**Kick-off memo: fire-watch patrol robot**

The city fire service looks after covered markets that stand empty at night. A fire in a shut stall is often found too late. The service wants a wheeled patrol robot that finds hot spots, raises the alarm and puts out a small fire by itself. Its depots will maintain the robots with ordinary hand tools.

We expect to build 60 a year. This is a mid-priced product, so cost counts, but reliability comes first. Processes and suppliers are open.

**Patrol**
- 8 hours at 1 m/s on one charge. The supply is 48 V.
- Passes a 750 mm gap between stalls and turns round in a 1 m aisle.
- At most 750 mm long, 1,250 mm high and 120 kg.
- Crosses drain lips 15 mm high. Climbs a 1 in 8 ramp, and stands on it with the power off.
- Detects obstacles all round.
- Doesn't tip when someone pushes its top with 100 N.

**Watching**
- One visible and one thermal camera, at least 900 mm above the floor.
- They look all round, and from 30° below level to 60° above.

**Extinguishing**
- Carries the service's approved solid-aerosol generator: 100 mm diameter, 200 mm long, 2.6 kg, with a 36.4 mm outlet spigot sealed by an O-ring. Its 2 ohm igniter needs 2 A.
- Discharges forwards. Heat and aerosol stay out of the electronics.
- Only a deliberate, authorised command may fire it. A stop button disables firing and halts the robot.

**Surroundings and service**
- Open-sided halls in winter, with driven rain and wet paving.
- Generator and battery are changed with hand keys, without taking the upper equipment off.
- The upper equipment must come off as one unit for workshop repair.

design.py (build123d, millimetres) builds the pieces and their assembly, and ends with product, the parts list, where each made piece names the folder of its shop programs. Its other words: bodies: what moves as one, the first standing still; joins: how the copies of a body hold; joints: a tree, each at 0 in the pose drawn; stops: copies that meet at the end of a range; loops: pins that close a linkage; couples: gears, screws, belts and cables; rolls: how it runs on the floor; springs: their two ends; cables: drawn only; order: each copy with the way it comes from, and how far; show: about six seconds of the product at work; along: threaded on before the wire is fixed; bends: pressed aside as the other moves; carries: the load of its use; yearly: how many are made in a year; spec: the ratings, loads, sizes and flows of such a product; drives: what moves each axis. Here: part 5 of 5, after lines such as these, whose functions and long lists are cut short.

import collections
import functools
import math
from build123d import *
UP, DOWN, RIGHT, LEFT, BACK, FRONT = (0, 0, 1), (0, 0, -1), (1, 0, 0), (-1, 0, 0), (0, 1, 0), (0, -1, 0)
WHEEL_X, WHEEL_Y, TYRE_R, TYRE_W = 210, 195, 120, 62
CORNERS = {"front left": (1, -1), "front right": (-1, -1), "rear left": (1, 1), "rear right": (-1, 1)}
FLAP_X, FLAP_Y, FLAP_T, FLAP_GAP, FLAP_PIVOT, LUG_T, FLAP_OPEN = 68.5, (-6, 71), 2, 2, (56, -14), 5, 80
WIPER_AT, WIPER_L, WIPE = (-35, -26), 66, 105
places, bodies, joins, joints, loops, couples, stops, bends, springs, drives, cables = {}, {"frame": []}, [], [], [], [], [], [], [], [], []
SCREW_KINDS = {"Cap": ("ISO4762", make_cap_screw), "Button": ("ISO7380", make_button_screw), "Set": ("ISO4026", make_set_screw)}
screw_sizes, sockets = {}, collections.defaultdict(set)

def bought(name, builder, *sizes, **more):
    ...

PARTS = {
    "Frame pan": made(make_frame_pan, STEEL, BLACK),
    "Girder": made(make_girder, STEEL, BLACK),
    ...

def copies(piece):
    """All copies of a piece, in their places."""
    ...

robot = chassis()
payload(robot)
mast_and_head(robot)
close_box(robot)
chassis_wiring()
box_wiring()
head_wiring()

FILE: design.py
PARTS |= {piece: bought(f"{SCREW_KINDS[kind][0]} M{d}x{length}", SCREW_KINDS[kind][1], d, length, finish="stainless steel") for piece, (kind, d, length) in screw_sizes.items()}

if __name__ == "__main__":
    assembly = Compound(children=[
        *copies("Frame pan"),  # Frame pan
        *copies("Girder"),  # Girder
        *copies("Bridge lug"),  # Bridge lug
        *copies("Keel"),  # Keel
        *copies("Bulkhead"),  # Bulkhead
        *copies("Belly bracket"),  # Belly bracket
        *copies("Belly cover"),  # Belly cover
        *copies("Battery tray"),  # Battery tray
        *copies("Battery door"),  # Battery door
        *copies("Chassis shell"),  # Chassis shell
        *copies("Light diffuser"),  # Light diffuser
        *copies("Black panel"),  # Black panel
        *copies("Rail"),  # Rail
        *copies("Rail cap"),  # Rail cap
        *copies("Box foot"),  # Box foot
        *copies("Hub shell"),  # Hub shell
        *copies("Hub cover"),  # Hub cover
        *copies("Axle"),  # Axle
        *copies("Leg plate"),  # Leg plate
        *copies("Yoke"),  # Yoke
        *copies("Swing link"),  # Swing link
        *copies("Wheel carrier"),  # Wheel carrier
        *copies("Pivot pin"),  # Pivot pin
        *copies("Leg pin"),  # Leg pin
        *copies("Coil spring"),  # Coil spring
        *copies("Kingpin"),  # Kingpin
        *copies("Steering housing"),  # Steering housing
        *copies("Steering gear"),  # Steering gear
        *copies("Steering pinion"),  # Steering pinion
        *copies("Steering bridge"),  # Steering bridge
        *copies("Box floor"),  # Box floor
        *copies("Box hood"),  # Box hood
        *copies("End frame"),  # End frame
        *copies("Red cover"),  # Red cover
        *copies("Cover gasket"),  # Cover gasket
        *copies("Flap"),  # Flap
        *copies("Flap lug"),  # Flap lug
        *copies("Flap seal"),  # Flap seal
        *copies("Window frame"),  # Window frame
        *copies("Outlet baffle"),  # Outlet baffle
        *copies("Drip tray"),  # Drip tray
        *copies("Generator sled"),  # Generator sled
        *copies("Outlet pipe"),  # Outlet pipe
        *copies("Heat shield"),  # Heat shield
        *copies("Lidar base"),  # Lidar base
        *copies("Igniter board"),  # Igniter board
        *copies("Mast support"),  # Mast support
        *copies("Mast upright"),  # Mast upright
        *copies("Mast web"),  # Mast web
        *copies("Mast shelf"),  # Mast shelf
        *copies("Mast cover"),  # Mast cover
        *copies("Mast cap"),  # Mast cap
        *copies("Neck"),  # Neck
        *copies("Head housing"),  # Head housing
        *copies("Head lid"),  # Head lid
        *copies("Pan spindle"),  # Pan spindle
        *copies("Bearing spacer"),  # Bearing spacer
        *copies("Tilt shaft"),  # Tilt shaft
        *copies("Seal collar"),  # Seal collar
        *copies("Worm bracket"),  # Worm bracket
        *copies("Worm"),  # Worm
        *copies("Worm wheel"),  # Worm wheel
        *copies("Pod tube"),  # Pod tube
        *copies("Camera bezel"),  # Camera bezel
        *copies("Thermal bezel"),  # Thermal bezel
        *copies("Pod back"),  # Pod back
        *copies("Lid gasket"),  # Lid gasket
        *copies("Pod gasket"),  # Pod gasket
        *copies("Sun hood"),  # Sun hood
        *copies("Tyre"),  # Tyre
        *copies("Stator"),  # Stator
        *copies("Magnet ring"),  # Magnet ring
        *copies("Wheel brake"),  # Wheel brake
        *copies("Brake rotor"),  # Brake rotor
        *copies("Wheel encoder ring"),  # Wheel encoder ring
        *copies("Hub bearing inner ring"),  # Hub bearing inner ring
        *copies("Hub bearing outer ring"),  # Hub bearing outer ring
        *copies("Hub seal"),  # Hub seal
        *copies("Hub O-ring"),  # Hub O-ring
        *copies("Cable sleeve"),  # Cable sleeve
        *copies("Axle nut"),  # Axle nut
        *copies("Flanged bush"),  # Flanged bush
        *copies("Pivot washer"),  # Pivot washer
        *copies("Damper body"),  # Damper body
        *copies("Damper rod"),  # Damper rod
        *copies("Bump stop"),  # Bump stop
        *copies("Cable clip"),  # Cable clip
        *copies("Spring seat"),  # Spring seat
        *copies("Kingpin bearing inner ring"),  # Kingpin bearing inner ring
        *copies("Kingpin bearing outer ring"),  # Kingpin bearing outer ring
        *copies("Kingpin seal"),  # Kingpin seal
        *copies("Key"),  # Key
        *copies("Lock nut"),  # Lock nut
        *copies("Steering servo"),  # Steering servo
        *copies("Servo output"),  # Servo output
        *copies("Steering encoder"),  # Steering encoder
        *copies("Steering encoder ring"),  # Steering encoder ring
        *copies("Battery"),  # Battery
        *copies("Motor drive"),  # Motor drive
        *copies("Chassis controller"),  # Chassis controller
        *copies("Contactor"),  # Contactor
        *copies("Fuse holder"),  # Fuse holder
        *copies("Computer"),  # Computer
        *copies("Converter"),  # Converter
        *copies("Amplifier"),  # Amplifier
        *copies("Stop relay"),  # Stop relay
        *copies("Limiting resistor"),  # Limiting resistor
        *copies("Router"),  # Router
        *copies("Ethernet switch"),  # Ethernet switch
        *copies("Inertial unit"),  # Inertial unit
        *copies("Head driver"),  # Head driver
        *copies("Power button"),  # Power button
        *copies("Deck plug"),  # Deck plug
        *copies("Isolator"),  # Isolator
        *copies("Charge socket"),  # Charge socket
        *copies("Stop button"),  # Stop button
        *copies("Key switch"),  # Key switch
        *copies("Ultrasonic sensor"),  # Ultrasonic sensor
        *copies("Antenna"),  # Antenna
        *copies("Panel nut"),  # Panel nut
        *copies("Light strip"),  # Light strip
        *copies("Marker lamp"),  # Marker lamp
        *copies("Slot nut"),  # Slot nut
        *copies("Planar lidar"),  # Planar lidar
        *copies("Lidar"),  # Lidar
        *copies("Lidar window"),  # Lidar window
        *copies("Speaker"),  # Speaker
        *copies("Fan"),  # Fan
        *copies("Fan louvre"),  # Fan louvre
        *copies("Depth camera"),  # Depth camera
        *copies("Aerosol generator"),  # Aerosol generator
        *copies("Outlet O-ring"),  # Outlet O-ring
        *copies("Flap servo"),  # Flap servo
        *copies("Flap servo shaft"),  # Flap servo shaft
        *copies("Front seam seal"),  # Front seam seal
        *copies("Rear seam seal"),  # Rear seam seal
        *copies("Band clamp"),  # Band clamp
        *copies("Cover stud"),  # Cover stud
        *copies("Sled stud"),  # Sled stud
        *copies("Insert M5"),  # Insert M5
        *copies("Head bearing inner ring"),  # Head bearing inner ring
        *copies("Head bearing outer ring"),  # Head bearing outer ring
        *copies("Head seal"),  # Head seal
        *copies("Worm bearing inner ring"),  # Worm bearing inner ring
        *copies("Worm bearing outer ring"),  # Worm bearing outer ring
        *copies("Clip"),  # Clip
        *copies("Stepper"),  # Stepper
        *copies("Stepper shaft"),  # Stepper shaft
        *copies("Worm pulley"),  # Worm pulley
        *copies("Motor pulley"),  # Motor pulley
        *copies("Belt"),  # Belt
        *copies("Home sensor"),  # Home sensor
        *copies("Slip ring"),  # Slip ring
        *copies("Slip ring rotor"),  # Slip ring rotor
        *copies("Head connector"),  # Head connector
        *copies("Wiper driver"),  # Wiper driver
        *copies("Visible camera"),  # Visible camera
        *copies("Thermal camera"),  # Thermal camera
        *copies("Camera window"),  # Camera window
        *copies("Lamp window"),  # Lamp window
        *copies("Thermal window"),  # Thermal window
        *copies("Infrared lamp"),  # Infrared lamp
        *copies("Wiper motor"),  # Wiper motor
        *copies("Wiper shaft"),  # Wiper shaft
        *copies("Wiper arm"),  # Wiper arm
        *copies("Wiper blade"),  # Wiper blade
        *copies("Clinch nut M3"),  # Clinch nut M3
        *copies("Clinch nut M4"),  # Clinch nut M4
        *copies("Clinch nut M5"),  # Clinch nut M5
        *copies("Standoff M3x8"),  # Standoff M3x8
        *copies("Standoff M3x10"),  # Standoff M3x10
        *copies("Stud M4x10"),  # Stud M4x10
        *copies("Nut M4"),  # Nut M4
        *copies("Stud M5x16"),  # Stud M5x16
        *copies("Nut M5"),  # Nut M5
        *copies("Thin nut M6"),  # Thin nut M6
        *copies("Grommet 24x3"),  # Grommet 24x3
        *copies("Grommet 14x2"),  # Grommet 14x2
        *copies("Grommet 24x2"),  # Grommet 24x2
        *copies("Grommet 30x2"),  # Grommet 30x2
        *copies("Dowel 4x8"),  # Dowel 4x8
        *copies("Dowel 4x10"),  # Dowel 4x10
        *copies("Dowel 4x14"),  # Dowel 4x14
        *copies("Dowel 6x14"),  # Dowel 6x14
        *copies("Dowel 6x20"),  # Dowel 6x20
        *copies("Dowel 8x18"),  # Dowel 8x18
        *copies("Dowel 8x20"),  # Dowel 8x20
        *copies("Button screw M4x10"),  # Button screw M4x10
        *copies("Button screw M5x8"),  # Button screw M5x8
        *copies("Button screw M5x16"),  # Button screw M5x16
        *copies("Button screw M5x12"),  # Button screw M5x12
        *copies("Set screw M4x6"),  # Set screw M4x6
        *copies("Button screw M6x12"),  # Button screw M6x12
        *copies("Cap screw M5x12"),  # Cap screw M5x12
        *copies("Button screw M4x12"),  # Button screw M4x12
        *copies("Button screw M6x16"),  # Button screw M6x16
        *copies("Cap screw M4x12"),  # Cap screw M4x12
        *copies("Cap screw M4x10"),  # Cap screw M4x10
        *copies("Button screw M4x6"),  # Button screw M4x6
        *copies("Cap screw M4x20"),  # Cap screw M4x20
        *copies("Button screw M4x8"),  # Button screw M4x8
        *copies("Button screw M3x6"),  # Button screw M3x6
        *copies("Cap screw M6x60"),  # Cap screw M6x60
        *copies("Button screw M4x16"),  # Button screw M4x16
        *copies("Cap screw M3x10"),  # Cap screw M3x10
        *copies("Cap screw M3x5"),  # Cap screw M3x5
        *copies("Set screw M3x4"),  # Set screw M3x4
        *copies("Button screw M6x25"),  # Button screw M6x25
        *copies("Set screw M5x6"),  # Set screw M5x6
        *copies("Cap screw M6x10"),  # Cap screw M6x10
        *copies("Cap screw M4x100"),  # Cap screw M4x100
        *copies("Button screw M5x10"),  # Button screw M5x10
        *copies("Button screw M3x8"),  # Button screw M3x8
        *copies("Button screw M5x20"),  # Button screw M5x20
    ])

STEERS = {f"{corner} steer": -sx * sy * round(math.degrees(math.atan2(WHEEL_Y, WHEEL_X))) for corner, (sx, sy) in CORNERS.items()}  # wheels tangent to one circle
product = {
    "name": "Fire-watch patrol robot",
    "yearly": 60,
    "pieces": {piece: entry for piece, (_, entry) in PARTS.items()},
    "bodies": bodies,
    "joins": joins,
    "joints": joints,
    "stops": stops,
    "loops": loops,
    "couples": couples,
    "bends": bends,
    "springs": springs,
    "drives": drives,
    "rolls": {"along": list(FRONT), "wheels": [[f"{corner} drive", f"Tyre-{k}"] for k, corner in enumerate(CORNERS, 1)]},
    "carries": [{"on": ["Rail-1", "Rail-2"], "newtons": 500}],
    "cables": cables,
    "order": robot.steps,
    "show": [
        {"move": {"roll": 500, "pan": 70}, "light": True, "seconds": 1.6},
        {"move": {"pan": -110, "tilt": 35, **STEERS}, "seconds": 1.8},
        {"move": {"pan": 0, "tilt": -25, "wiper": WIPE, **dict.fromkeys(STEERS, 0)}, "seconds": 1.6},
        {"move": {"roll": 800, "wiper": 0}, "seconds": 1},
        {"move": {"flap": FLAP_OPEN}, "seconds": 0.6},
    ],
    "spec": {"size": [548, 646, 1100], "grams": 100000, "volts": 48, "run_hours": 8},
}
